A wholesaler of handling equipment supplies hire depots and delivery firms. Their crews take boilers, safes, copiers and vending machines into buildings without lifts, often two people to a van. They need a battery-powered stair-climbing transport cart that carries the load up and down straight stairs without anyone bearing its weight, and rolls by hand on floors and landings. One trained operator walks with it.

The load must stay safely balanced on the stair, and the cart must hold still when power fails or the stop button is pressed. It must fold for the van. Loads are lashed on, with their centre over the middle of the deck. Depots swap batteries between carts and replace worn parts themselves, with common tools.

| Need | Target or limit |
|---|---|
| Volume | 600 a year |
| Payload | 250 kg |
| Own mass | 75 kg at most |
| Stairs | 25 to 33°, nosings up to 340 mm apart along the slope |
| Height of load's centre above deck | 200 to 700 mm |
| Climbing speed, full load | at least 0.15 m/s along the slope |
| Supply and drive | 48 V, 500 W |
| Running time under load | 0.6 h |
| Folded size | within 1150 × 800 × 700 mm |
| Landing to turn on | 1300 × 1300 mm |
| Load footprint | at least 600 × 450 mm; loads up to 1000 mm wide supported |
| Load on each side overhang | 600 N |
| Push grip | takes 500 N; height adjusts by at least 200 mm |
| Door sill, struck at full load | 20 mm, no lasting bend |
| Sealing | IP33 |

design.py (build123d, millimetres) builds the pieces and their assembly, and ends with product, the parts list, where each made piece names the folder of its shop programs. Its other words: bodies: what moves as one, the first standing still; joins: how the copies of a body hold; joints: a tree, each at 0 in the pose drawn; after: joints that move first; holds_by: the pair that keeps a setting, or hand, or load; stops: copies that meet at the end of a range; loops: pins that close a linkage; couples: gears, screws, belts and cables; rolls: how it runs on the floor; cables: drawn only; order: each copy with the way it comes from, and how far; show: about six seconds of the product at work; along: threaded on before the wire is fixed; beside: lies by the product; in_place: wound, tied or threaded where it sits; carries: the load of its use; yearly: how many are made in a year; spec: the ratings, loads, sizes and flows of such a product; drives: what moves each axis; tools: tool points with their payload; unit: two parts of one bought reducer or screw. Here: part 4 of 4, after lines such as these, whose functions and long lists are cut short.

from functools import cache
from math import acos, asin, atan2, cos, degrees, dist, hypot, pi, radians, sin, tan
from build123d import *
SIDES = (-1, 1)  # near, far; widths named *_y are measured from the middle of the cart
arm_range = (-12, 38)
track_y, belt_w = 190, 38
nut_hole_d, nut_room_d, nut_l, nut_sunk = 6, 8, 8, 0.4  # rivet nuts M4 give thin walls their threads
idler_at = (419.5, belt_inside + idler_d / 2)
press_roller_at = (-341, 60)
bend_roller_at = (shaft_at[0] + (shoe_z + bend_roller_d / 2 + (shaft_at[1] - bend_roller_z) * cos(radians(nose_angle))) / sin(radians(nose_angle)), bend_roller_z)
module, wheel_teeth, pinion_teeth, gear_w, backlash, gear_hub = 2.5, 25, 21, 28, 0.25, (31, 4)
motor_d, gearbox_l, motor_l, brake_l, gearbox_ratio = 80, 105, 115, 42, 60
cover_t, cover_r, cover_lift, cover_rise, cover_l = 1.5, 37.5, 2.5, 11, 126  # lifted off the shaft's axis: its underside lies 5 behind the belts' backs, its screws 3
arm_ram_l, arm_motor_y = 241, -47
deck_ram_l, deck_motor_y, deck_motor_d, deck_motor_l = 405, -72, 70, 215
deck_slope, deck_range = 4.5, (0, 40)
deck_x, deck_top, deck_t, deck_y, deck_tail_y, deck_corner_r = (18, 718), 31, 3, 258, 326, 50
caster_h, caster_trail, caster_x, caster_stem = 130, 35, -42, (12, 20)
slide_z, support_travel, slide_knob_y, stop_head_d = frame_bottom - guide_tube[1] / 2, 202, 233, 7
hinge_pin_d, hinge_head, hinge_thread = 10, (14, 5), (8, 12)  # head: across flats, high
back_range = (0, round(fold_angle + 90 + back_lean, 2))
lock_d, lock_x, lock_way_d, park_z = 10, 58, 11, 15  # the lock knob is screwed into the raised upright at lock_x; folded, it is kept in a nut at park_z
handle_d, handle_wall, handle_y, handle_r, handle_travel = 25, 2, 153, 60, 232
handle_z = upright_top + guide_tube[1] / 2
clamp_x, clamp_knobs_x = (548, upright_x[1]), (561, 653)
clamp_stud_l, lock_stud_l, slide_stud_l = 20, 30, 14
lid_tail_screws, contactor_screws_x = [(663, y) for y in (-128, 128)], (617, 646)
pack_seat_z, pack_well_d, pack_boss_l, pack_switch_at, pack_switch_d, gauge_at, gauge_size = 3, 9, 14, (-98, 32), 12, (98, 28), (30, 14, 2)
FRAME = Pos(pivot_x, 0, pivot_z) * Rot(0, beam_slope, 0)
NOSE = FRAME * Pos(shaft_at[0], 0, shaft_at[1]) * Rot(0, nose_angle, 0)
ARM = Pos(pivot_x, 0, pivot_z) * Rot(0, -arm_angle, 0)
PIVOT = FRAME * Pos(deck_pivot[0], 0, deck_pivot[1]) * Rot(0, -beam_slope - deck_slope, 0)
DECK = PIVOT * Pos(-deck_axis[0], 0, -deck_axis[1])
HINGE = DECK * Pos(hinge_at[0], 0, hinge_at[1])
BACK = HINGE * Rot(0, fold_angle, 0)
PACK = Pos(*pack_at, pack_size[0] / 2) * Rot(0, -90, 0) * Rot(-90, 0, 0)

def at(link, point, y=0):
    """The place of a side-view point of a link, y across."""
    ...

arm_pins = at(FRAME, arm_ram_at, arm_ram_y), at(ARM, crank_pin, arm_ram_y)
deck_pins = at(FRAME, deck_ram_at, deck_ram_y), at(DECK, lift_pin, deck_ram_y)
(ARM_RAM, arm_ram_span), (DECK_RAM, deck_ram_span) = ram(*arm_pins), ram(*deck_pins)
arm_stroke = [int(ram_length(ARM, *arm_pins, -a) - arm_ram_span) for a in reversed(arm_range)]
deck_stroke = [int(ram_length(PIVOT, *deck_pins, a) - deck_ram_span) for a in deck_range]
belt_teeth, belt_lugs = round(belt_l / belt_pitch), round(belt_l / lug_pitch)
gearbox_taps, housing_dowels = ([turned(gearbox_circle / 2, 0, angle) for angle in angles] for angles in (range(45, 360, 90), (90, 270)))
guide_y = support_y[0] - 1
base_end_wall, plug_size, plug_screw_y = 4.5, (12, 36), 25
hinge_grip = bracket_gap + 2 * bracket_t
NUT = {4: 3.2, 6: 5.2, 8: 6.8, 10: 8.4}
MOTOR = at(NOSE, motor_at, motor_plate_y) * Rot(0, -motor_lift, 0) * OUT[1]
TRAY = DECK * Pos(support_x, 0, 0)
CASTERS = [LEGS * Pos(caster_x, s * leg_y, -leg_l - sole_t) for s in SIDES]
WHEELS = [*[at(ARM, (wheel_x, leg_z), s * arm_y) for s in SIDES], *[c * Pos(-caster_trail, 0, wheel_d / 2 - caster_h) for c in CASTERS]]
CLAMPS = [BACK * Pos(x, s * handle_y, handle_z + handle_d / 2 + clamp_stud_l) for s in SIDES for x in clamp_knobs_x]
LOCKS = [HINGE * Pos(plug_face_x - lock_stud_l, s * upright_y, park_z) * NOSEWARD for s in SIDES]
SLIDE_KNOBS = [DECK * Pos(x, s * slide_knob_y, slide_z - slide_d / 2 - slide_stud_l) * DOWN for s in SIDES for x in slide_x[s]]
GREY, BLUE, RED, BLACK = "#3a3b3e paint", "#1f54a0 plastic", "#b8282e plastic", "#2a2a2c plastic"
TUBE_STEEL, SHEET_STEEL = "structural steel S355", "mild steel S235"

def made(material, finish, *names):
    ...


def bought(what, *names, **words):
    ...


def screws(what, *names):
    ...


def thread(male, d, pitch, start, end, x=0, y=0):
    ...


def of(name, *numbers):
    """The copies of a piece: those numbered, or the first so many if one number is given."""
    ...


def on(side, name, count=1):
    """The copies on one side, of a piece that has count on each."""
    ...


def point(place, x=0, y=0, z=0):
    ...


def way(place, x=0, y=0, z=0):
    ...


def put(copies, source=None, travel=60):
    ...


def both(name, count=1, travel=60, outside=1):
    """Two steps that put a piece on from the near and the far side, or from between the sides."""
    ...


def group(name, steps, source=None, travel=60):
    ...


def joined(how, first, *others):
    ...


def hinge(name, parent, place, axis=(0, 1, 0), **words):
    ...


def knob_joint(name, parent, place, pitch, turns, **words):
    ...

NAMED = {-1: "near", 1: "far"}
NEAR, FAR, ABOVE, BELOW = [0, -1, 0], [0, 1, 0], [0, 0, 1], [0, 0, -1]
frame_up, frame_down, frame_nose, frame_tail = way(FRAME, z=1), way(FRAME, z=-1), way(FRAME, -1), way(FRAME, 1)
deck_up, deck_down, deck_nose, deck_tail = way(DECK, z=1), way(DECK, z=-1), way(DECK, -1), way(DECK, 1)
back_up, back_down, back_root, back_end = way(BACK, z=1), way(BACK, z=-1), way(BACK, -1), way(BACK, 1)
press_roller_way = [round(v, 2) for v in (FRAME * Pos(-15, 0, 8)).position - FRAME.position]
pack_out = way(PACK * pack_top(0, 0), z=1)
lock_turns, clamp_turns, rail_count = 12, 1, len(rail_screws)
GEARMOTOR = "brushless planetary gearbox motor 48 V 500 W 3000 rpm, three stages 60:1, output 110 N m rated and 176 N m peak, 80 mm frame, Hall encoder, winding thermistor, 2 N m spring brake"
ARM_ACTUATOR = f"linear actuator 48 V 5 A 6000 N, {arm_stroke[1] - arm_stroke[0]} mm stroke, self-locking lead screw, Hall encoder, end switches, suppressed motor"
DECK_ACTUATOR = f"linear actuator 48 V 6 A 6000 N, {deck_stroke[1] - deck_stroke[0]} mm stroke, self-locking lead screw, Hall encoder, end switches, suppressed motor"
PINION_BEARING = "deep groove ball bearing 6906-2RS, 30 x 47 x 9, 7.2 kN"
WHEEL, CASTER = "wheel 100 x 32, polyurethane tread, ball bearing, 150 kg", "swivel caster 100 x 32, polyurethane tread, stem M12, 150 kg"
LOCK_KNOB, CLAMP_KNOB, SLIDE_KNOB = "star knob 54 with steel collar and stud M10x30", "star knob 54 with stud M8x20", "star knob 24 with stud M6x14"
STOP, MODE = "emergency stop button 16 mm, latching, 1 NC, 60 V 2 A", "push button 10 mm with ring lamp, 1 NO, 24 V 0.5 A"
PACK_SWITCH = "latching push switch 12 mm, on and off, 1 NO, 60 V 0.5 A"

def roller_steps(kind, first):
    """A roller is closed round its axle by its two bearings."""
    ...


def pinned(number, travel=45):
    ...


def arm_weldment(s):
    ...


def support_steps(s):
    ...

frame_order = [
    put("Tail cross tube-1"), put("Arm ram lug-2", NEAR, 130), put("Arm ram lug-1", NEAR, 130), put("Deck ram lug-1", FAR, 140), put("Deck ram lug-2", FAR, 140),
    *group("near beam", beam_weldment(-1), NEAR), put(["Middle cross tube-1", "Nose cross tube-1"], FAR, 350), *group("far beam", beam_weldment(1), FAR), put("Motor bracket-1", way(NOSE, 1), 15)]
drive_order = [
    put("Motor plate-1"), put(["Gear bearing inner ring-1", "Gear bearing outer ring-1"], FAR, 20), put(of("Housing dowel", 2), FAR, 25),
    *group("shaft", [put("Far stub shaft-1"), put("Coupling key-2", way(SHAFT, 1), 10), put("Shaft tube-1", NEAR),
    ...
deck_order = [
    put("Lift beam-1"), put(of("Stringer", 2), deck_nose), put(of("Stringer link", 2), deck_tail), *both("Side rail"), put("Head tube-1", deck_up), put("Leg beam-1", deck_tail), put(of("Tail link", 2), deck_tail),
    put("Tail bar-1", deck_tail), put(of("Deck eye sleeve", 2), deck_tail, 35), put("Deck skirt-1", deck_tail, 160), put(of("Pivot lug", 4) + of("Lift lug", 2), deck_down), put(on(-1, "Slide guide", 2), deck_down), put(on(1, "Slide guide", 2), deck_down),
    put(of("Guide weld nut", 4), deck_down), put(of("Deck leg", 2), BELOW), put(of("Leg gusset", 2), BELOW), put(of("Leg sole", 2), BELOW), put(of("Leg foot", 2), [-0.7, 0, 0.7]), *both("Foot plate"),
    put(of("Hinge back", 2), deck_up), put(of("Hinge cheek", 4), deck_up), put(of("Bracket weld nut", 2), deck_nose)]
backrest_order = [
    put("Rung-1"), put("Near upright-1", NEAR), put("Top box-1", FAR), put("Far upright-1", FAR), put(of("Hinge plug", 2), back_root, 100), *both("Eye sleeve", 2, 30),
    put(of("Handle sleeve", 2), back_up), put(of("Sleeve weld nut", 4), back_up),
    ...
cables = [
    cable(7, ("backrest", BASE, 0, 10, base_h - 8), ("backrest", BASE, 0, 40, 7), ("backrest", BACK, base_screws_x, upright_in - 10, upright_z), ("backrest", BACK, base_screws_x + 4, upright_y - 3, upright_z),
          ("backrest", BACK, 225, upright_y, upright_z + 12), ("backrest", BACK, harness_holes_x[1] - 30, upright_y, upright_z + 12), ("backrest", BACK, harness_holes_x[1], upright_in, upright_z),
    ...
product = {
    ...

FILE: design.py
    "pieces": {
        **made(TUBE_STEEL, GREY, "Beam", "Middle cross tube", "Tail cross tube", "Nose cross tube", "Arm leg", "Arm cross tube", "Arm doubler", "Side rail", "Stringer", "Stringer link", "Head tube", "Lift beam", "Leg beam",
               "Tail link", "Tail bar", "Deck leg", "Leg foot", "Slide guide", "Support saddle", "Near upright", "Far upright", "Rung", "Handle sleeve",
               "Inner nose plate", "Near nose plate", "Far nose plate", "Arm ram lug", "Deck ram lug", "Arm crank", "Pivot lug", "Lift lug", "Pivot boss", "Arm sleeve", "Arm boss", "Beam boss", "Eye sleeve", "Deck eye sleeve", "Motor bracket"),
        **made(SHEET_STEEL, GREY, "Nose hood", "Tail fork", "Tension block", "Guard pad", "Cover tab", "Near beam guard", "Far beam guard", "Nose cover", "Arm inner plate", "Near arm plate",
               "Far arm plate", "Arm back strip", "Fork cheek", "Deck skirt", "Leg sole", "Foot plate", "Leg gusset", "Head cheek", "Hinge cheek", "Hinge back", "Support tray", "Support lip", "Hinge plug", "Top box", "Top box lid"),
        **made(SHEET_STEEL, "#1f54a0 paint", "Battery strap"),
        **made("aluminium 5052-H32", GREY, "Deck plate", "Controller box"),
        **made("aluminium 6061-T6", "aluminium", "Bearing plate", "Motor plate", "Pinion housing", "Drive pulley"),
        **made("free-cutting steel 11SMnPb30", "zinc steel", "Nose post", "Axle cap", "Shaft spacer"),
        **made("free-cutting steel 11SMnPb30", "blackened steel", "Arm cap"),
        **made("steel C45", "zinc steel", "Idler axle", "Bend axle", "Press axle"),
        **made("alloy steel 42CrMo4", "zinc steel", "Arm axle", "Clevis pin"),
        **made("alloy steel 42CrMo4", "blackened steel", "Near stub shaft", "Far stub shaft", "Shaft tube"),
        **made("case-hardening steel 16MnCr5", "blackened steel", "Gear wheel", "Pinion"),
        **made("stainless steel 304", "chrome", "Handle", "Slide tube"),
        **made("acetal (POM)", BLACK, "Idler", "Bend roller", "Press roller", "Nose shoe"),
        **made("HDPE", BLACK, "Slide rail"),
        **made("ABS", BLUE, "Front grip shell", "Rear grip shell", "Battery guide"),
        **made("PC-ABS V0", BLUE, "Battery base", "Pack front", "Pack back"),
        **made("FR4", "green", "Controller board"),
        **bought(f"polyurethane track belt T10, {belt_teeth} nylon-faced teeth, 38 wide, flexible steel cords, notched guide rib K8, lugs at 25", "Track belt", finish="#38383a rubber", material="TPU", grams=850),
        **bought(GEARMOTOR, "Gearbox case", finish="blackened steel", material="steel", grams=2050, threads=[thread(False, 6, 1, 0, -14, *p) for p in gearbox_taps]),
        **bought(GEARMOTOR, "Gearbox output", finish="steel", material="steel", grams=1100),
        **bought(GEARMOTOR, "Motor stator", finish="black paint", material="steel", grams=1700),
        **bought(GEARMOTOR, "Motor rotor", finish="steel", material="steel", grams=750),
        **bought(GEARMOTOR, "Motor brake", finish="black paint", material="steel", grams=650),
        **bought(ARM_ACTUATOR, "Arm actuator case", finish=BLACK, material="aluminium", grams=2900),
        **bought(ARM_ACTUATOR, "Arm actuator rod", finish="blackened steel", material="steel", grams=600),
        **bought(DECK_ACTUATOR, "Deck actuator case", finish=GREY, material="aluminium", grams=3800),
        **bought(DECK_ACTUATOR, "Deck actuator rod", finish="chrome", material="steel", grams=900),
        **bought(WHEEL, "Wheel tread", finish=RED, material="TPU", grams=170),
        **bought(WHEEL, "Wheel centre", finish="#a4a6a8 plastic", material="PP", grams=110),
        **bought(WHEEL, "Wheel bush", finish="zinc steel", material="steel", grams=35),
        **bought(CASTER, "Caster tread", finish=RED, material="TPU", grams=170),
        **bought(CASTER, "Caster centre", finish="#a4a6a8 plastic", material="PP", grams=110),
        **bought(CASTER, "Caster fork", finish="chrome", material="steel", grams=290),
        **bought(CASTER, "Caster stem", finish="chrome", material="steel", grams=100, threads=[thread(True, 12, 1.75, 0, caster_stem[1])]),
        **bought("self-adhesive floor-marking tape 25 x 0.5, yellow, 200 long", "Middle line", finish="#e8c020 plastic", material="PET", grams=3),
        **bought(LOCK_KNOB, "Lock knob", finish=BLACK, material="PA6", grams=25),
        **bought(LOCK_KNOB, "Lock knob stud", finish="blackened steel", material="steel", grams=30, threads=[thread(True, lock_d, 1.5, 0, -lock_stud_l)]),
        **bought(CLAMP_KNOB, "Clamp knob", finish=BLACK, material="PA6", grams=25),
        **bought(CLAMP_KNOB, "Clamp knob stud", finish="zinc steel", material="steel", grams=12, threads=[thread(True, 8, 1.25, 0, -clamp_stud_l)]),
        **bought(SLIDE_KNOB, "Slide knob", finish=BLACK, material="PA6", grams=5),
        **bought(SLIDE_KNOB, "Slide knob stud", finish="zinc steel", material="steel", grams=4, threads=[thread(True, 6, 1, 0, -slide_stud_l)]),
        **bought("weld nut DIN 929 M10", "Bracket weld nut", finish=GREY, material=SHEET_STEEL, grams=9, threads=[thread(False, lock_d, 1.5, 0, NUT[lock_d])]),
        **bought("weld nut DIN 929 M8", "Sleeve weld nut", finish=GREY, material=SHEET_STEEL, grams=5, threads=[thread(False, 8, 1.25, 0, NUT[8])]),
        **bought("weld nut DIN 929 M6", "Guide weld nut", finish=GREY, material=SHEET_STEEL, grams=3, threads=[thread(False, 6, 1, 0, NUT[6])]),
        **bought("lashing eye bolt M8x40", "Deck eye", finish=GREY, material="steel", grams=55, threads=[thread(True, 8, 1.25, 0, -40)]),
        **bought("lashing eye bolt M8x30", "Backrest eye", finish=GREY, material="steel", grams=50, threads=[thread(True, 8, 1.25, 0, -30)]),
        **bought("rivet nut M4, thin head, grip 0.5 to 3", *[f"{n} rivet nut" for n in ("Rail", "Cover", "Resistor", "Guard", "Cheek", "Box", "Slide", "Lid", "Strap", "Handle")],
                 finish="stainless steel", material="stainless steel 304", grams=1, threads=[thread(False, 4, 0.7, -2.5, -nut_l)]),
        **bought("BEARING 6001", "Roller bearing inner ring", "Roller bearing outer ring"),
        **bought("BEARING 6003", "Shaft bearing inner ring", "Shaft bearing outer ring"),
        **bought("BEARING 6005", "Gear bearing inner ring", "Gear bearing outer ring"),
        **bought(PINION_BEARING, "Pinion bearing inner ring", finish="steel", material="bearing steel 100Cr6", grams=16),
        **bought(PINION_BEARING, "Pinion bearing outer ring", finish="steel", material="bearing steel 100Cr6", grams=32),
        **bought("ISO2338 5x20", "Housing dowel"),
        **bought("sintered bronze bush 12 x 16 x 22", "Pivot bush", finish="bronze", material="sintered bronze", grams=15),
        **bought("wrapped bronze bush 20 x 23 x 20", "Arm bush", finish="bronze", material="phosphor bronze", grams=16),
        **bought("shim washer 12 x 17 x 1", "Roller shim", finish="steel", material="steel", grams=1),
        **bought("shim washer 17 x 22 x 0.5", "Shaft shim", finish="steel", material="steel", grams=0.6),
        **bought("shim washer DIN 988 6 x 12 x 1", "Motor plate shim", finish="steel", material="steel", grams=0.6),
        **bought("nylon washer 10.5 x 18 x 1.6", "Hinge washer", finish=BLACK, material="PA6", grams=0.3),
        **bought("shim washer DIN 988 20 x 28 x 1", "Arm shim", finish="steel", material="steel", grams=2.4),
        **bought("plain spacer 4.3 x 6 x 18", "Screw spacer", finish="zinc steel", material="steel", grams=2),
        **bought("washer ISO 7093 M8", "Arm axle washer", finish="zinc steel", material="steel", grams=6),
        **bought("circlip DIN 471 17 x 1", "Shaft circlip", finish="zinc steel", material="spring steel", grams=1, flexible=True),
        **bought("circlip DIN 471 25 x 1.2", "Gear circlip", finish="blackened steel", material="spring steel", grams=2, flexible=True),
        **bought("DIN6799 9", "Pin clip"),
        **bought("hexagon shoulder bolt 10 x 30, thread M8, class 10.9", "Hinge bolt", finish="zinc steel", material="steel", grams=30,
                 threads=[thread(True, hinge_thread[0], 1.25, -hinge_grip, -hinge_grip - hinge_thread[1])]),
        **bought("parallel key DIN 6885 A 6 x 6 x 28", "Pulley key", "Coupling key", finish="steel", material="steel C45", grams=8),
        **bought("parallel key DIN 6885 A 8 x 7 x 28", "Gear key", finish="steel", material="steel C45", grams=11),
        **bought("parallel key DIN 6885 A 6 x 6 x 32", "Pinion key", finish="steel", material="steel C45", grams=9),
        **screws("ISO7380 M3x6", "Board screw", "Plug screw"),
        **screws("ISO7380 M4x10", "Cover screw", "Guard screw", "Cheek screw", "Box screw", "Lid screw", "Contactor screw", "Strap screw", "Resistor screw"),
        **screws("ISO7380 M4x12", "Fuse holder screw", "Grip screw"),
        **screws("ISO7380 M4x25", "Base screw"),
        **screws("ISO7380 M6x16", "Post screw", "Outer post screw", "Nose plate screw"),
        **screws("ISO7380 M6x65", "Saddle bolt"),
        **screws("ISO7380 M8x16", "Press axle screw"),
        **screws("ISO4017 M10x60", "Wheel bolt"),
        **screws("ISO10642 M4x10", "Rail screw"),
        **screws("ISO10642 M5x16", "Short bearing plate screw"),
        **screws("ISO10642 M6x20", "Axle cap screw"),
        **screws("ISO10642 M6x30", "Long bearing plate screw"),
        **screws("ISO10642 M8x20", "Arm cap screw"),
        **screws("ISO4762 M4x8", "Slide stop screw", "Handle stop screw"),
        **bought("ISO4762 M6x60", "Gearbox screw"),
        **bought("ISO4762 M6x16", "Motor plate screw with thread lock"),
        **bought("ISO4017 M8x16", "Arm axle bolt"),
        **screws("ISO4026 M8x60", "Tension screw"),
        **bought("TAPPING 4.2x30", "Guide screw"),
        **bought("TAPPING 3.5x16", "Pack screw"),
        **bought("ISO10511 M4", "Fuse holder nut"),
        **bought("ISO7040 M6", "Saddle nut"),
        **bought("ISO7040 M8", "Deck eye nut", "Hinge nut"),
        **bought("ISO7040 M10", "Wheel nut"),
        **bought("ISO7040 M8", "Backrest eye nut", finish="blackened steel"),
        **bought("INSERT M4x4", "Base insert"),
        **bought("STANDOFF M3x8", "Board standoff"),
        **bought("split rubber grommet for a 20 mm hole", "Grommet", "Top box grommet", finish="black rubber", material="rubber EPDM", grams=2),
        **bought("rubber grommet for an 11 mm hole in a 6.5 mm wall", "Base grommet", finish="black rubber", material="rubber EPDM", grams=1),
        **bought("cable tie on a self-adhesive mount 19 x 19", "Cable tie", finish=BLACK, material="PA6", grams=2),
        **bought("snap-in cable bushing for an 8 mm hole", "Lead gland", finish="#3a3b3e rubber", material="rubber EPDM", grams=1),
        **bought("ribbed cable bush for 25 x 2 tube", "Lead bush", finish=BLACK, material="LDPE", grams=2),
        **bought("self-adhesive rubber bumper 16 x 5.5", "Bumper", finish="black rubber", material="rubber EPDM", grams=1),
        **bought("ribbed tube plug 40 x 20", "Tube plug", finish=BLACK, material="LDPE", grams=4),
        **bought("ribbed tube plug 25 x 25 for a 3 mm wall", "Rail plug", finish=BLACK, material="LDPE", grams=3),
        **bought("ribbed tube plug 25 x 25", "Stringer plug", "Tail bar plug", finish=BLACK, material="LDPE", grams=3),
        **bought(STOP, "Emergency stop button", finish="#d01818 plastic", material="PA6", grams=25, threads=[thread(True, 16, 1, 0, -10)]),
        **bought(STOP, "Stop button ring", finish=BLACK, material="PA6", grams=1, threads=[thread(False, 16, 1, 0, 4)]),
        **bought(MODE, "Mode button", finish="stainless steel", material="stainless steel 304", grams=6, threads=[thread(True, 10, 0.75, 0, -10)]),
        **bought(MODE, "Mode button ring", finish="stainless steel", material="stainless steel 304", grams=1, threads=[thread(False, 10, 0.75, 0, 3)]),
        **bought("push button M10, raised cap, 1 NO and 1 NC, 24 V 0.5 A", "Run button", finish="stainless steel", material="stainless steel 304", grams=10, threads=[thread(True, 10, 0.75, 0, -10)]),
        **bought(PACK_SWITCH, "Pack switch", finish=BLACK, material="PA6", grams=6, threads=[thread(True, pack_switch_d, 0.75, 0, -10)]),
        **bought(PACK_SWITCH, "Pack switch ring", finish=BLACK, material="PA6", grams=1, threads=[thread(False, pack_switch_d, 0.75, 0, 3)]),
        **bought("self-adhesive charge gauge for 13 lithium cells, 48 V, five lamps", "Charge gauge", finish="#6fc050 plastic", material="PET", grams=3),
        **bought("braking resistor 8.2 ohm 150 W, aluminium case 215 x 40 x 20, with thermal switch 150 C, 1 NC, 60 V 2 A, reset by hand", "Brake resistor", finish="aluminium", material="aluminium", grams=340),
        **bought("DC contactor 60 V 40 A, coil 48 V with diode", "Contactor", finish=BLACK, material="PBT-GF30", grams=130,
                 threads=[thread(False, 4, 0.7, 0, -10, x - sum(contactor_screws_x) / 2) for x in contactor_screws_x]),
        **bought("two-way fuse holder with blade fuses of 30 A and 2 A, 58 V", "Fuse holder", finish=BLACK, material="PA6", grams=25),
        **bought("battery blade plug, 4 blades, 60 V 40 A", "Battery plug", finish="#9a9c9e plastic", material="PBT-GF30", grams=25, threads=[thread(False, 3, 0.5, 0, 4, 0, s * plug_screw_y) for s in SIDES]),
        **bought("battery blade socket, 4 ways, 60 V 40 A", "Pack socket", finish=BLACK, material="PBT-GF30", grams=25),
        **bought("lithium-ion battery 48 V 10 Ah, 13S3P cell block with protection board and thermistor", "Battery cells", finish="#2a6fc0 plastic", material="lithium-ion cells", grams=2550),
        **bought("self-adhesive foam pad 120 x 120 x 4.5", "Cell pad", finish="black foam", material="foam", grams=15),
    },
    "bodies": {
        "frame": of("Beam", 2),
        "tracks": ["Shaft tube-1", "Near stub shaft-1", "Far stub shaft-1", "Gear wheel-1", "Gear key-1", "Gear circlip-1", "Gear bearing inner ring-1", *of("Shaft shim", 4), *[c for n in ("Drive pulley", "Pulley key", "Coupling key", "Shaft circlip", "Shaft spacer", "Shaft bearing inner ring") for c in of(n, 2)]],
        "pinion": ["Gearbox output-1", "Pinion-1", "Pinion key-1", *of("Pinion bearing inner ring", 2)],
        "rotor": ["Motor rotor-1"],
        **{f"{NAMED[s]} bend roller": on(s, "Bend roller") + on(s, "Roller bearing outer ring", 2) for s in SIDES},
        **{f"{NAMED[s]} idler": on(s, "Idler") + of("Roller bearing outer ring", 6 + s, 7 + s) for s in SIDES},
        **{f"{NAMED[s]} press roller": on(s, "Press roller") + of("Roller bearing outer ring", 10 + s, 11 + s) for s in SIDES},
        "arm": ["Near arm plate-1", "Far arm plate-1", "Arm cross tube-1", "Arm doubler-1", "Clevis pin-4", "Pin clip-4", *of("Arm bush", 4), *of("Fork cheek", 4),
                *[c for n in ("Arm leg", "Arm inner plate", "Arm back strip", "Arm crank", "Arm boss", "Wheel bush", "Wheel bolt", "Wheel nut") for c in of(n, 2)]],
        **{f"{NAMED[s]} wheel": on(s, "Wheel tread") + on(s, "Wheel centre") for s in SIDES},
        "arm actuator": ["Arm actuator case-1"], "arm lift": ["Arm actuator rod-1"],
        "deck actuator": ["Deck actuator case-1"], "deck lift": ["Deck actuator rod-1"],
        "deck": [*[f"{n}-1" for n in ("Head tube", "Lift beam", "Leg beam", "Tail bar", "Deck skirt", "Deck plate", "Controller box", "Controller board")],
                 *[c for n in ("Side rail", "Stringer", "Stringer link", "Tail link", "Lift lug", "Deck leg", "Leg foot", "Leg sole", "Foot plate", "Leg gusset", "Hinge back", "Bracket weld nut", "Head cheek",
                               "Deck eye", "Deck eye nut", "Deck eye sleeve", "Rail plug", "Stringer plug", "Tail bar plug", "Caster stem", "Middle line", "Hinge washer", "Hinge bolt", "Hinge nut") for c in of(n, 2)],
                 *[c for n in ("Pivot lug", "Hinge cheek", "Slide guide", "Guide weld nut", "Cheek rivet nut", "Cheek screw", "Box rivet nut", "Box screw") for c in of(n, 4)],
                 *of("Board standoff", 6), *of("Board screw", 6), *of("Grommet", 5), *of("Clevis pin", 1, 2, 6), *of("Pin clip", 1, 2, 6)],
        **{f"{NAMED[s]} caster": on(s, "Caster fork") for s in SIDES},
        **{f"{NAMED[s]} caster wheel": on(s, "Caster tread") + on(s, "Caster centre") for s in SIDES},
        **{f"{NAMED[s]} support": [c for n, k in (("Support tray", 1), ("Support lip", 1), ("Support saddle", 2), ("Slide tube", 2), ("Slide rivet nut", 4), ("Slide stop screw", 4), ("Saddle bolt", 4), ("Saddle nut", 4)) for c in on(s, n, k)] for s in SIDES},
        **{f"slide knob {k}": [f"Slide knob-{k}", f"Slide knob stud-{k}"] for k in (1, 2, 3, 4)},
        **{f"lock knob {k}": [f"Lock knob-{k}", f"Lock knob stud-{k}"] for k in (1, 2)},
        "backrest": [*[f"{n}-1" for n in ("Near upright", "Far upright", "Rung", "Top box", "Top box lid", "Contactor", "Fuse holder", "Emergency stop button", "Stop button ring", "Lead gland",
                                          "Battery base", "Base grommet", "Battery plug", "Battery strap")],
                     *[c for n in ("Hinge plug", "Handle sleeve", "Contactor screw", "Fuse holder screw", "Fuse holder nut", "Top box grommet", "Strap rivet nut", "Tube plug", "Bumper", "Plug screw", "Battery guide", "Strap screw") for c in of(n, 2)],
                     *[c for n in ("Eye sleeve", "Sleeve weld nut", "Mode button", "Mode button ring", "Backrest eye", "Backrest eye nut", "Base insert", "Base screw", "Guide screw") for c in of(n, 4)],
                     *of("Lid rivet nut", 5), *of("Lid screw", 5), *of("Screw spacer", 8), "Grommet-6"],
        "handle": ["Handle-1", "Front grip shell-1", "Rear grip shell-1", "Run button-1", "Lead bush-1", *of("Handle rivet nut", 7), *of("Grip screw", 3), *of("Handle stop screw", 4)],
        **{f"clamp knob {k}": [f"Clamp knob-{k}", f"Clamp knob stud-{k}"] for k in (1, 2, 3, 4)},
    },
    # Seams are MIG welds; the weld nuts are projection welded. Caster stems, and screws in metal that have no nylon-insert nut, take medium thread lock.
    # Bushes and ribbed plugs are sold over size and stand here at their seats' size; the base's inserts are heat-set, and the cells are held by foam tape
    "joins": [
        *[j for s in SIDES for j in (
            *joined("weld", *on(s, "Beam"), "Middle cross tube-1", *on(s, "Beam boss", 2), *on(s, "Arm sleeve"), *on(s, "Tail fork", 2), *on(s, "Guard pad"), *on(s, "Inner nose plate")),
            *joined("weld", *on(s, "Inner nose plate"), "Nose cross tube-1", *on(s, "Nose hood"), *on(s, "Pivot boss"), *on(s, "Cover tab")),
            *joined("weld", on(s, "Tail fork", 2)[0], "Tail cross tube-1"),
            *joined("press", *on(s, "Pivot boss"), *on(s, "Pivot bush")),
            *joined("press", *on(s, "Bend roller"), *on(s, "Roller bearing outer ring", 2)),
            *joined("press", *on(s, "Idler"), *of("Roller bearing outer ring", 6 + s, 7 + s)),
            *joined("press", *on(s, "Press roller"), *of("Roller bearing outer ring", 10 + s, 11 + s)),
            *joined("press", *on(s, "Bearing plate"), *on(s, "Shaft bearing outer ring")), *joined("press", f"{NAMED[s].title()} stub shaft-1", *on(s, "Shaft bearing inner ring")),
            *joined("weld", *on(s, "Arm leg"), *on(s, "Fork cheek", 2), *on(s, "Arm inner plate"), *on(s, "Arm back strip"), f"{NAMED[s].title()} arm plate-1"),
            *joined("weld", *on(s, "Arm boss"), *on(s, "Arm inner plate"), f"{NAMED[s].title()} arm plate-1"),
            *joined("weld", *on(s, "Arm back strip"), *on(s, "Arm inner plate"), f"{NAMED[s].title()} arm plate-1"),
            *joined("weld", "Arm cross tube-1", *on(s, "Arm inner plate")), *joined("weld", "Arm doubler-1", *on(s, "Arm crank")), *joined("press", *on(s, "Arm boss"), *on(s, "Arm bush", 2)),
            *joined("weld", *on(s, "Side rail"), "Head tube-1", "Lift beam-1", "Leg beam-1", *on(s, "Slide guide", 2)), *joined("weld", *on(s, "Stringer"), "Head tube-1", "Lift beam-1", on(s, "Slide guide", 2)[0]),
            *joined("weld", *on(s, "Stringer link"), "Lift beam-1", "Leg beam-1", on(s, "Slide guide", 2)[1]), *joined("weld", *on(s, "Foot plate"), *on(s, "Deck leg"), *on(s, "Leg foot"), *on(s, "Leg sole")),
            *joined("press", *on(s, "Side rail"), *on(s, "Rail plug")), *joined("press", *on(s, "Stringer"), *on(s, "Stringer plug")),
            *joined("weld", *on(s, "Tail link"), "Leg beam-1", "Tail bar-1"), *joined("weld", "Head tube-1", *on(s, "Pivot lug", 2), *on(s, "Hinge cheek", 2), *on(s, "Hinge back")),
            *joined("weld", "Lift beam-1", *on(s, "Lift lug")), *joined("weld", *on(s, "Deck leg"), "Leg beam-1", *on(s, "Leg gusset"), *on(s, "Leg sole"), *on(s, "Leg foot")),
            *joined("weld", *on(s, "Leg sole"), *on(s, "Leg foot")), *joined("weld", "Deck skirt-1", *on(s, "Leg gusset")), *joined("weld", *on(s, "Hinge back"), *on(s, "Hinge cheek", 2), *on(s, "Bracket weld nut")),
            *[[guide, weld_nut, "weld"] for guide, weld_nut in zip(on(s, "Slide guide", 2), on(s, "Guide weld nut", 2))],
            *joined("weld", *on(s, "Support tray"), *on(s, "Support lip"), *on(s, "Support saddle", 2)),
            *joined("weld", f"{NAMED[s].title()} upright-1", "Rung-1", "Top box-1", *on(s, "Hinge plug"), *on(s, "Eye sleeve", 2), *on(s, "Handle sleeve")), *joined("weld", *on(s, "Handle sleeve"), *on(s, "Sleeve weld nut", 2)),
            *joined("crimp", *on(s, "Beam"), *on(s, "Rail rivet nut", rail_count)), *joined("crimp", *on(s, "Guard pad"), on(s, "Guard rivet nut", 3)[0]),
            *joined("crimp", on(s, "Tail fork", 2)[1], *on(s, "Guard rivet nut", 3)[1:]), *joined("crimp", *on(s, "Side rail"), *on(s, "Cheek rivet nut", 2)),
            *joined("crimp", f"{NAMED[s].title()} upright-1", *on(s, "Strap rivet nut")), *joined("weld", "Tail bar-1", *on(s, "Deck eye sleeve")),
            *joined("press", f"{NAMED[s].title()} upright-1", *on(s, "Tube plug")), *joined("glue", f"{NAMED[s].title()} upright-1", *on(s, "Bumper")))],
        *[[fork, block, "weld"] for fork, block in zip(of("Tail fork", 4), of("Tension block", 4))],
        *joined("weld", "Tail cross tube-1", *of("Arm ram lug", 2), *of("Deck ram lug", 2)), *joined("weld", "Deck skirt-1", "Leg beam-1", "Tail bar-1"), *joined("weld", "Slide guide-1", "Slide guide-3"), *joined("weld", "Slide guide-2", "Slide guide-4"),
        *joined("weld", "Arm cross tube-1", "Arm doubler-1"), *joined("crimp", "Middle cross tube-1", *of("Resistor rivet nut", 2)),
        *joined("crimp", "Nose cross tube-1", *of("Cover rivet nut", 3)), *joined("crimp", "Stringer-2", *of("Box rivet nut", 1, 2)), *joined("crimp", "Side rail-2", *of("Box rivet nut", 3, 4)),
        *joined("crimp", "Top box-1", *of("Lid rivet nut", 5)), *joined("crimp", "Handle-1", *of("Handle rivet nut", 7)), *joined("press", "Handle-1", "Lead bush-1"),
        *[j for k in (1, 2, 3, 4) for j in joined("crimp", f"Slide tube-{k}", *of("Slide rivet nut", 2 * k - 1, 2 * k))], *joined("glue", "Beam-1", *of("Cable tie", 3)),
        *joined("weld", "Motor bracket-1", "Nose cross tube-1", "Inner nose plate-2"),
        *joined("press", "Motor plate-1", "Gear bearing outer ring-1", *of("Housing dowel", 2)), *joined("press", "Pinion-1", *of("Pinion bearing inner ring", 2)), *joined("press", "Far stub shaft-1", "Gear bearing inner ring-1"),
        *joined("glue", "Motor plate-1", "Pinion bearing outer ring-1"), *joined("glue", "Pinion housing-1", "Pinion bearing outer ring-2"),
        *joined("glue", "Deck plate-1", *of("Middle line", 2), *of("Side rail", 2), *of("Stringer", 2), *of("Stringer link", 2), "Lift beam-1", "Leg beam-1", "Tail bar-1"),
        *joined("press", "Tail bar-1", *of("Tail bar plug", 2)), *joined("press", "Controller box-1", *of("Board standoff", 6)), *joined("press", "Battery base-1", *of("Base insert", 4)),
        *joined("glue", "Battery cells-1", "Cell pad-1", "Pack front-1"), *joined("glue", "Pack back-1", "Charge gauge-1"),
    ],
    "joints": [
        hinge("tracks", "frame", NOSE), hinge("pinion", "frame", MOTOR), hinge("rotor", "frame", MOTOR),
        *[hinge(f"{NAMED[s]} {name}", "frame", at(FRAME, p, s * track_y)) for s in SIDES for name, p in (("idler", idler_at), ("bend roller", bend_roller_at), ("press roller", press_roller_at))],
        hinge("arm", "frame", ARM, range=list(arm_range)),
        *[hinge(f"{NAMED[s]} wheel", "arm", w) for s, w in zip(SIDES, WHEELS)],
        hinge("arm actuator", "frame", ARM_RAM),
        {"name": "arm lift", "type": "slide", "on": "arm actuator", "moves": "arm lift", "at": point(ARM_RAM, arm_ram_l), "axis": way(ARM_RAM, 1), "range": arm_stroke},
        hinge("deck", "frame", PIVOT, NEAR, range=list(deck_range)),
        hinge("deck actuator", "frame", DECK_RAM),
        {"name": "deck lift", "type": "slide", "on": "deck actuator", "moves": "deck lift", "at": point(DECK_RAM, deck_ram_l), "axis": way(DECK_RAM, 1), "range": deck_stroke},
        *[hinge(f"{NAMED[s]} caster", "deck", c, ABOVE) for s, c in zip(SIDES, CASTERS)],
        *[hinge(f"{NAMED[s]} caster wheel", f"{NAMED[s]} caster", w) for s, w in zip(SIDES, WHEELS[2:])],
        # A knob's range is the turn that frees its clamp; turned further, it comes out
        *[knob_joint(f"slide knob {k}", "deck", p, 1, clamp_turns) for k, p in enumerate(SLIDE_KNOBS, 1)],
        *[{"name": f"{NAMED[s]} support", "type": "slide", "on": "deck", "moves": f"{NAMED[s]} support", "at": point(TRAY, 0, s * guide_y, slide_z), "axis": [0, s, 0], "range": [0, support_travel],
           "after": {f"slide knob {k}": 360 * clamp_turns for k in (2 + s, 3 + s)}, "holds_by": [f"Slide knob stud-{2 + s}", f"Slide tube-{2 + s}"]} for s in SIDES],
        *[knob_joint(f"lock knob {k}", "deck", p, 1.5, lock_stud_l / 1.5, comes_out=True) for k, p in enumerate(LOCKS, 1)],
        # Folded, the lock knobs sit in the brackets' nuts and bear on the plugs' ends. Raised, the backrest leans against the brackets' tops; the knobs are taken out, put through
        # the slots there, and screwed 23 deep into the plugs, so that they clamp the uprights. A push of 500 N at the drawn-out grip pulls each stud with 4.5 kN, or 78 MPa.
        hinge("backrest", "deck", HINGE, NEAR, range=list(back_range), after={f"lock knob {k}": 360 * lock_turns for k in (1, 2)}, holds_by=["Lock knob stud-1", "Hinge plug-1"]),
        *[knob_joint(f"clamp knob {k}", "backrest", p, 1.25, clamp_turns) for k, p in enumerate(CLAMPS, 1)],
        {"name": "handle", "type": "slide", "on": "backrest", "moves": "handle", "at": point(BACK, clamp_x[0], 0, handle_z), "axis": back_end, "range": [0, handle_travel],
         "after": {f"clamp knob {k}": 360 * clamp_turns for k in (1, 2, 3, 4)}, "holds_by": ["Clamp knob stud-1", "Handle-1"]},
    ],
    "stops": [
        {"joint": "backrest", "at": 0, "between": ["Bumper-1", "Deck plate-1"]}, {"joint": "backrest", "at": back_range[1], "between": ["Near upright-1", "Hinge back-1"]},
        {"joint": "handle", "at": 0, "between": ["Handle stop screw-3", "Handle sleeve-1"]}, {"joint": "handle", "at": handle_travel, "between": ["Handle stop screw-1", "Handle sleeve-1"]},
        *[{"joint": f"{NAMED[s]} support", "at": end, "between": [on(s, "Slide stop screw", 4)[k], f"Slide guide-{2 + s}"]} for s in SIDES for k, end in enumerate((support_travel, 0))],
        *[{"joint": f"{name.lower()} lift", "at": end, "between": [f"{name} actuator rod-1", f"{name} actuator case-1"]} for name, stroke in (("Arm", arm_stroke), ("Deck", deck_stroke)) for end in stroke],
    ],
    "loops": [{"between": ["arm lift", "arm"], "at": point(arm_pins[1]), "axis": FAR}, {"between": ["deck lift", "deck"], "at": point(deck_pins[1]), "axis": FAR}],
    "couples": [
        {"follows": "pinion", "drive": "tracks", "ratio": -wheel_teeth / pinion_teeth, "between": ["Pinion-1", "Gear wheel-1"]},
        {"follows": "rotor", "drive": "pinion", "ratio": gearbox_ratio, "between": ["Motor rotor-1", "Gearbox output-1"], "unit": True},
        *[{"follows": f"{NAMED[s]} {name.lower()}", "drive": "tracks", "between": [*on(s, name), *on(s, "Drive pulley")], "belt": on(s, "Track belt")[0], **words}
          for s in SIDES for name, words in (("Idler", {}), ("Bend roller", {}), ("Press roller", {"crossed": True}))],
    ],
    # Tracks: 1.59 N m x 60 x 25 / 21, less 14 % in the gears, is 97 N m, or 2.4 kN at 0.17 m/s. 335 kg on 33 degrees take 93 N m, with a friction of 0.2 between nylon and rail.
    # That is 32 steps a minute; with light loads, and downstairs, the weakened field runs the motor up to 5000 rpm and 53 steps. The brake holds 143 N m, twice the load's 71.
    # The gearbox gives 84 N m of its rated 110, and 121 of its 176 at peak or on the brake. The tooth force, 3.3 and 4.8 kN, is shared by the pinion's two bearings.
    # Each belt pulls 1.2 kN, and 1.8 kN at peak or on the brake; the thirteen teeth in mesh bear 1.9 kN, and the cords 2.7.
    "drives": [
        {"joint": "tracks", "by": ["Motor stator-1", "Motor rotor-1"], "rated": 97, "peak": 140, "speed": 252, "brake": True},
        {"joint": "deck lift", "by": ["Deck actuator case-1", "Deck actuator rod-1"], "rated": 6000, "peak": 8000, "speed": 15},
        {"joint": "arm lift", "by": ["Arm actuator case-1", "Arm actuator rod-1"], "rated": 6000, "peak": 8000, "speed": 12},
    ],
    # The cart is rated for stairs of 25 to 33 degrees, and for a lashed load whose centre is not behind the deck's middle. Beyond that the deck's range runs out, and the controller only backs down.
    "tools": [{"on": "Deck plate-1", "at": point(DECK, sum(deck_x) / 2, 0, deck_top), "payload_kg": 250}],
    "carries": [{"on": ["Deck plate-1"], "newtons": 2450}],
    "rolls": {"along": [1, 0, 0], "wheels": [[f"{NAMED[s]} {joint}", *on(s, tread)] for joint, tread in (("wheel", "Wheel tread"), ("caster wheel", "Caster tread")) for s in SIDES]},
    "beside": ["Pack front-1", "Pack back-1", "Battery cells-1", "Cell pad-1", "Pack socket-1", "Pack switch-1", "Pack switch ring-1", "Charge gauge-1", *of("Pack screw", 8)],
    "cables": cables,
    "order": [
        *group("track frame", frame_order), *both("Pivot bush", 1, 40),
        put(of("Rail rivet nut", 2 * rail_count), frame_down, 15), put(of("Cover rivet nut", 3), way(NOSE, z=-1), 15), *both("Guard rivet nut", 3, 15), put(of("Cable tie", 3), FAR, 25),
        put(of("Resistor rivet nut", 2), frame_nose, 15), put("Brake resistor-1", frame_nose, 30), put(of("Resistor screw", 2), frame_nose, 20),
        put(of("Slide rail", 2), frame_down), put(of("Rail screw", 2 * rail_count), frame_down), *both("Nose post", 3), *both("Post screw", 3, 25, -1), *both("Nose shoe"),
        *roller_steps(("Bend roller", "Bend axle"), 1), put("@near bend roller", NEAR), put("@far bend roller", FAR),
        put(of("Motor plate shim", 3), way(NOSE, -1), 20), *group("drive", drive_order, way(NOSE, -1), 200), put(of("Motor plate screw with thread lock", 3), way(NOSE, 1), 40),
        *roller_steps(("Idler", "Idler axle"), 5), put(["@near idler"], frame_tail, 80), put(["@far idler"], frame_tail, 80),
        put(of("Tension screw", 1, 3), frame_nose, 130), put(of("Tension screw", 2, 4), frame_nose, 100),
        put(of("Axle cap", 1, 4), FAR, 20), put(of("Axle cap", 2, 3), NEAR, 20), put(of("Axle cap screw", 1, 4), FAR, 30), put(of("Axle cap screw", 2, 3), NEAR, 30),
        # Without its press roller, and with the idler drawn in, each endless belt is hooked over the tail and slips over bend roller and pulley with 16 to spare.
        # The press roller goes in over the slack belt and is pushed down to its holes. The belts are drawn as tensioned
        {"put": of("Track belt", 2), "in_place": "wound"},
        *roller_steps(("Press roller", "Press axle"), 9), *[{"put": [f"@{NAMED[s]} press roller"], "path": [press_roller_way, [0, 60 * s, 0]]} for s in SIDES],
        put("Press axle screw-1", FAR, 25), put("Press axle screw-3", NEAR, 25),
        *both("Shaft spacer", 1, 30), *both("Shaft shim", 1, 25), put("Near nose plate-1", NEAR), put("Far nose plate-1", FAR),
        *both("Nose plate screw", 2, 20), *both("Outer post screw", 1, 25), put("Press axle screw-2", NEAR, 25), put("Press axle screw-4", FAR, 25),
        *[step for s in SIDES for step in group(f"{NAMED[s]} bearing plate", [put(on(s, "Bearing plate")), put(on(s, "Shaft bearing inner ring") + on(s, "Shaft bearing outer ring"), [0, s, 0], 20)], [0, s, 0], 30)],
        *both("Long bearing plate screw", 2, 40), *both("Short bearing plate screw", 2, 25), put("Shaft shim-3", NEAR, 10), put("Shaft shim-4", FAR, 10), *both("Shaft circlip", 1, 10),
        put("Nose cover-1", way(NOSE * Rot(0, -cover_rise / 2, 0), -1), 200), put(of("Cover screw", 3), way(NOSE, z=-1), 20), put(of("Cover screw", 4, 5), way(NOSE * Rot(0, -cover_rise, 0), z=1), 20),
        put(["Near beam guard-1", "Far beam guard-1"], frame_up, 110), *both("Guard screw", 3, 20),
        *group("arm", [put("Arm cross tube-1"), put("Arm doubler-1", NEAR, 330), put("Arm crank-2", NEAR, 200), put("Arm crank-1", NEAR, 200), *group("near leg", arm_weldment(-1), NEAR), *group("far leg", arm_weldment(1), FAR),
                       put(of("Arm bush", 2, 3), NEAR, 30), put(of("Arm bush", 1, 4), FAR, 30),
                       put(of("Wheel tread", 2) + of("Wheel centre", 2) + of("Wheel bush", 2), way(ARM, -1), 80), *both("Wheel bolt", 1, 70), *both("Wheel nut", 1, 25, -1)], frame_up, 250),
        *both("Arm axle", 1, 120), *both("Arm axle washer", 1, 20, -1), *both("Arm axle bolt", 1, 30, -1), *both("Arm shim", 1, 20), *both("Arm cap", 1, 20), *both("Arm cap screw", 1, 30),
        put(["Arm actuator case-1", "Arm actuator rod-1"], way(ARM_RAM, z=-1), 100), *pinned(3), *pinned(4),
        put(["Deck actuator case-1", "Deck actuator rod-1"], way(DECK_RAM, z=-1), 100), *pinned(5),
        *group("deck", [
            *group("deck frame", deck_order), put("Grommet-4", deck_up, 15), put("Grommet-5", deck_down, 15), *[{"put": on(s, "Tail bar plug"), "path": [[0, 12 * s, 0], [40 * v for v in deck_down]]} for s in SIDES],
            put("Deck plate-1", deck_up, 30), put(of("Middle line", 2), deck_up, 20), put(of("Rail plug", 2) + of("Stringer plug", 2), deck_nose, 20),
            *both("Cheek rivet nut", 2, 15), put(of("Box rivet nut", 4), deck_down, 15),
            put(of("Deck eye", 2), deck_tail), put(of("Deck eye nut", 2), deck_nose, 20),
            *group("controller", [put("Controller box-1"), put(of("Board standoff", 6), deck_down, 15), put(of("Grommet", 3), deck_nose, 15), put("Controller board-1", deck_up), put(of("Board screw", 6), deck_up)], deck_down),
            put(of("Box screw", 4), deck_down, 30), put([c for n in ("Caster stem", "Caster fork", "Caster tread", "Caster centre") for c in of(n, 2)], BELOW, 30),
            *[step for s in SIDES for step in group(f"{NAMED[s]} support", support_steps(s), [0, s, 0], 510)],
            put(of("Slide stop screw", 8), deck_down, 20), put(of("Slide knob", 4) + of("Slide knob stud", 4), deck_down, 30)], deck_up, 400),
        *pinned(1, 220), *pinned(2, 220), *pinned(6), *both("Head cheek"), *both("Cheek screw", 2, 20),
        *group("backrest", backrest_order, deck_up, 120), put(of("Hinge washer", 2), deck_tail, 40), *both("Hinge bolt"), *both("Hinge nut", 1, 20, -1), put(of("Lock knob", 2) + of("Lock knob stud", 2), deck_nose, 40),
        *group("pack", [put("Pack front-1"), put("Battery cells-1", way(PACK, z=1), 80), put("Cell pad-1", way(PACK, z=1)), put("Pack socket-1", way(PACK, z=1)),
                        *group("pack lid", [put("Pack back-1"), put(["Pack switch-1", "Charge gauge-1"], pack_out, 25), {"put": ["Pack switch ring-1"], "path": [[-13 * v for v in pack_out], [50 * v for v in way(PACK, z=-1)]]}], way(PACK, z=1), 80),
                        put(of("Pack screw", 8), way(PACK, z=-1), 80)], ABOVE, 100),
    ],
    "show": [
        {"move": {**{f"lock knob {k}": 360 * lock_turns for k in (1, 2)}, **{f"{name} knob {k}": 360 * clamp_turns for name in ("clamp", "slide") for k in (1, 2, 3, 4)}}, "seconds": 0.5},
        {"move": {"backrest": back_range[1], "near support": support_travel, "far support": support_travel}, "seconds": 1.2},
        {"move": {"handle": 150}, "seconds": 0.7},
        {"move": {"roll": -250, **{f"{name} knob {k}": 0 for name in ("clamp", "slide") for k in (1, 2, 3, 4)}}, "seconds": 0.7},
        {"move": {"deck lift": 225, "arm lift": -95, "tracks": -360}, "seconds": 1.6},
        {"move": {"tracks": -1080}, "seconds": 1.2, "steady": True},
        {"move": {"deck lift": 0, "arm lift": 0, "tracks": -1260}, "seconds": 1.2},
    ],
    "spec": {"grams": 75000, "volts": 48, "watts": 500, "ip": 33, "run_hours": 0.6,
             "loads": [{"on": "Support tray-1", "newtons": 600, "way": BELOW}, {"on": "Handle-1", "newtons": 500, "way": BELOW}]},
}
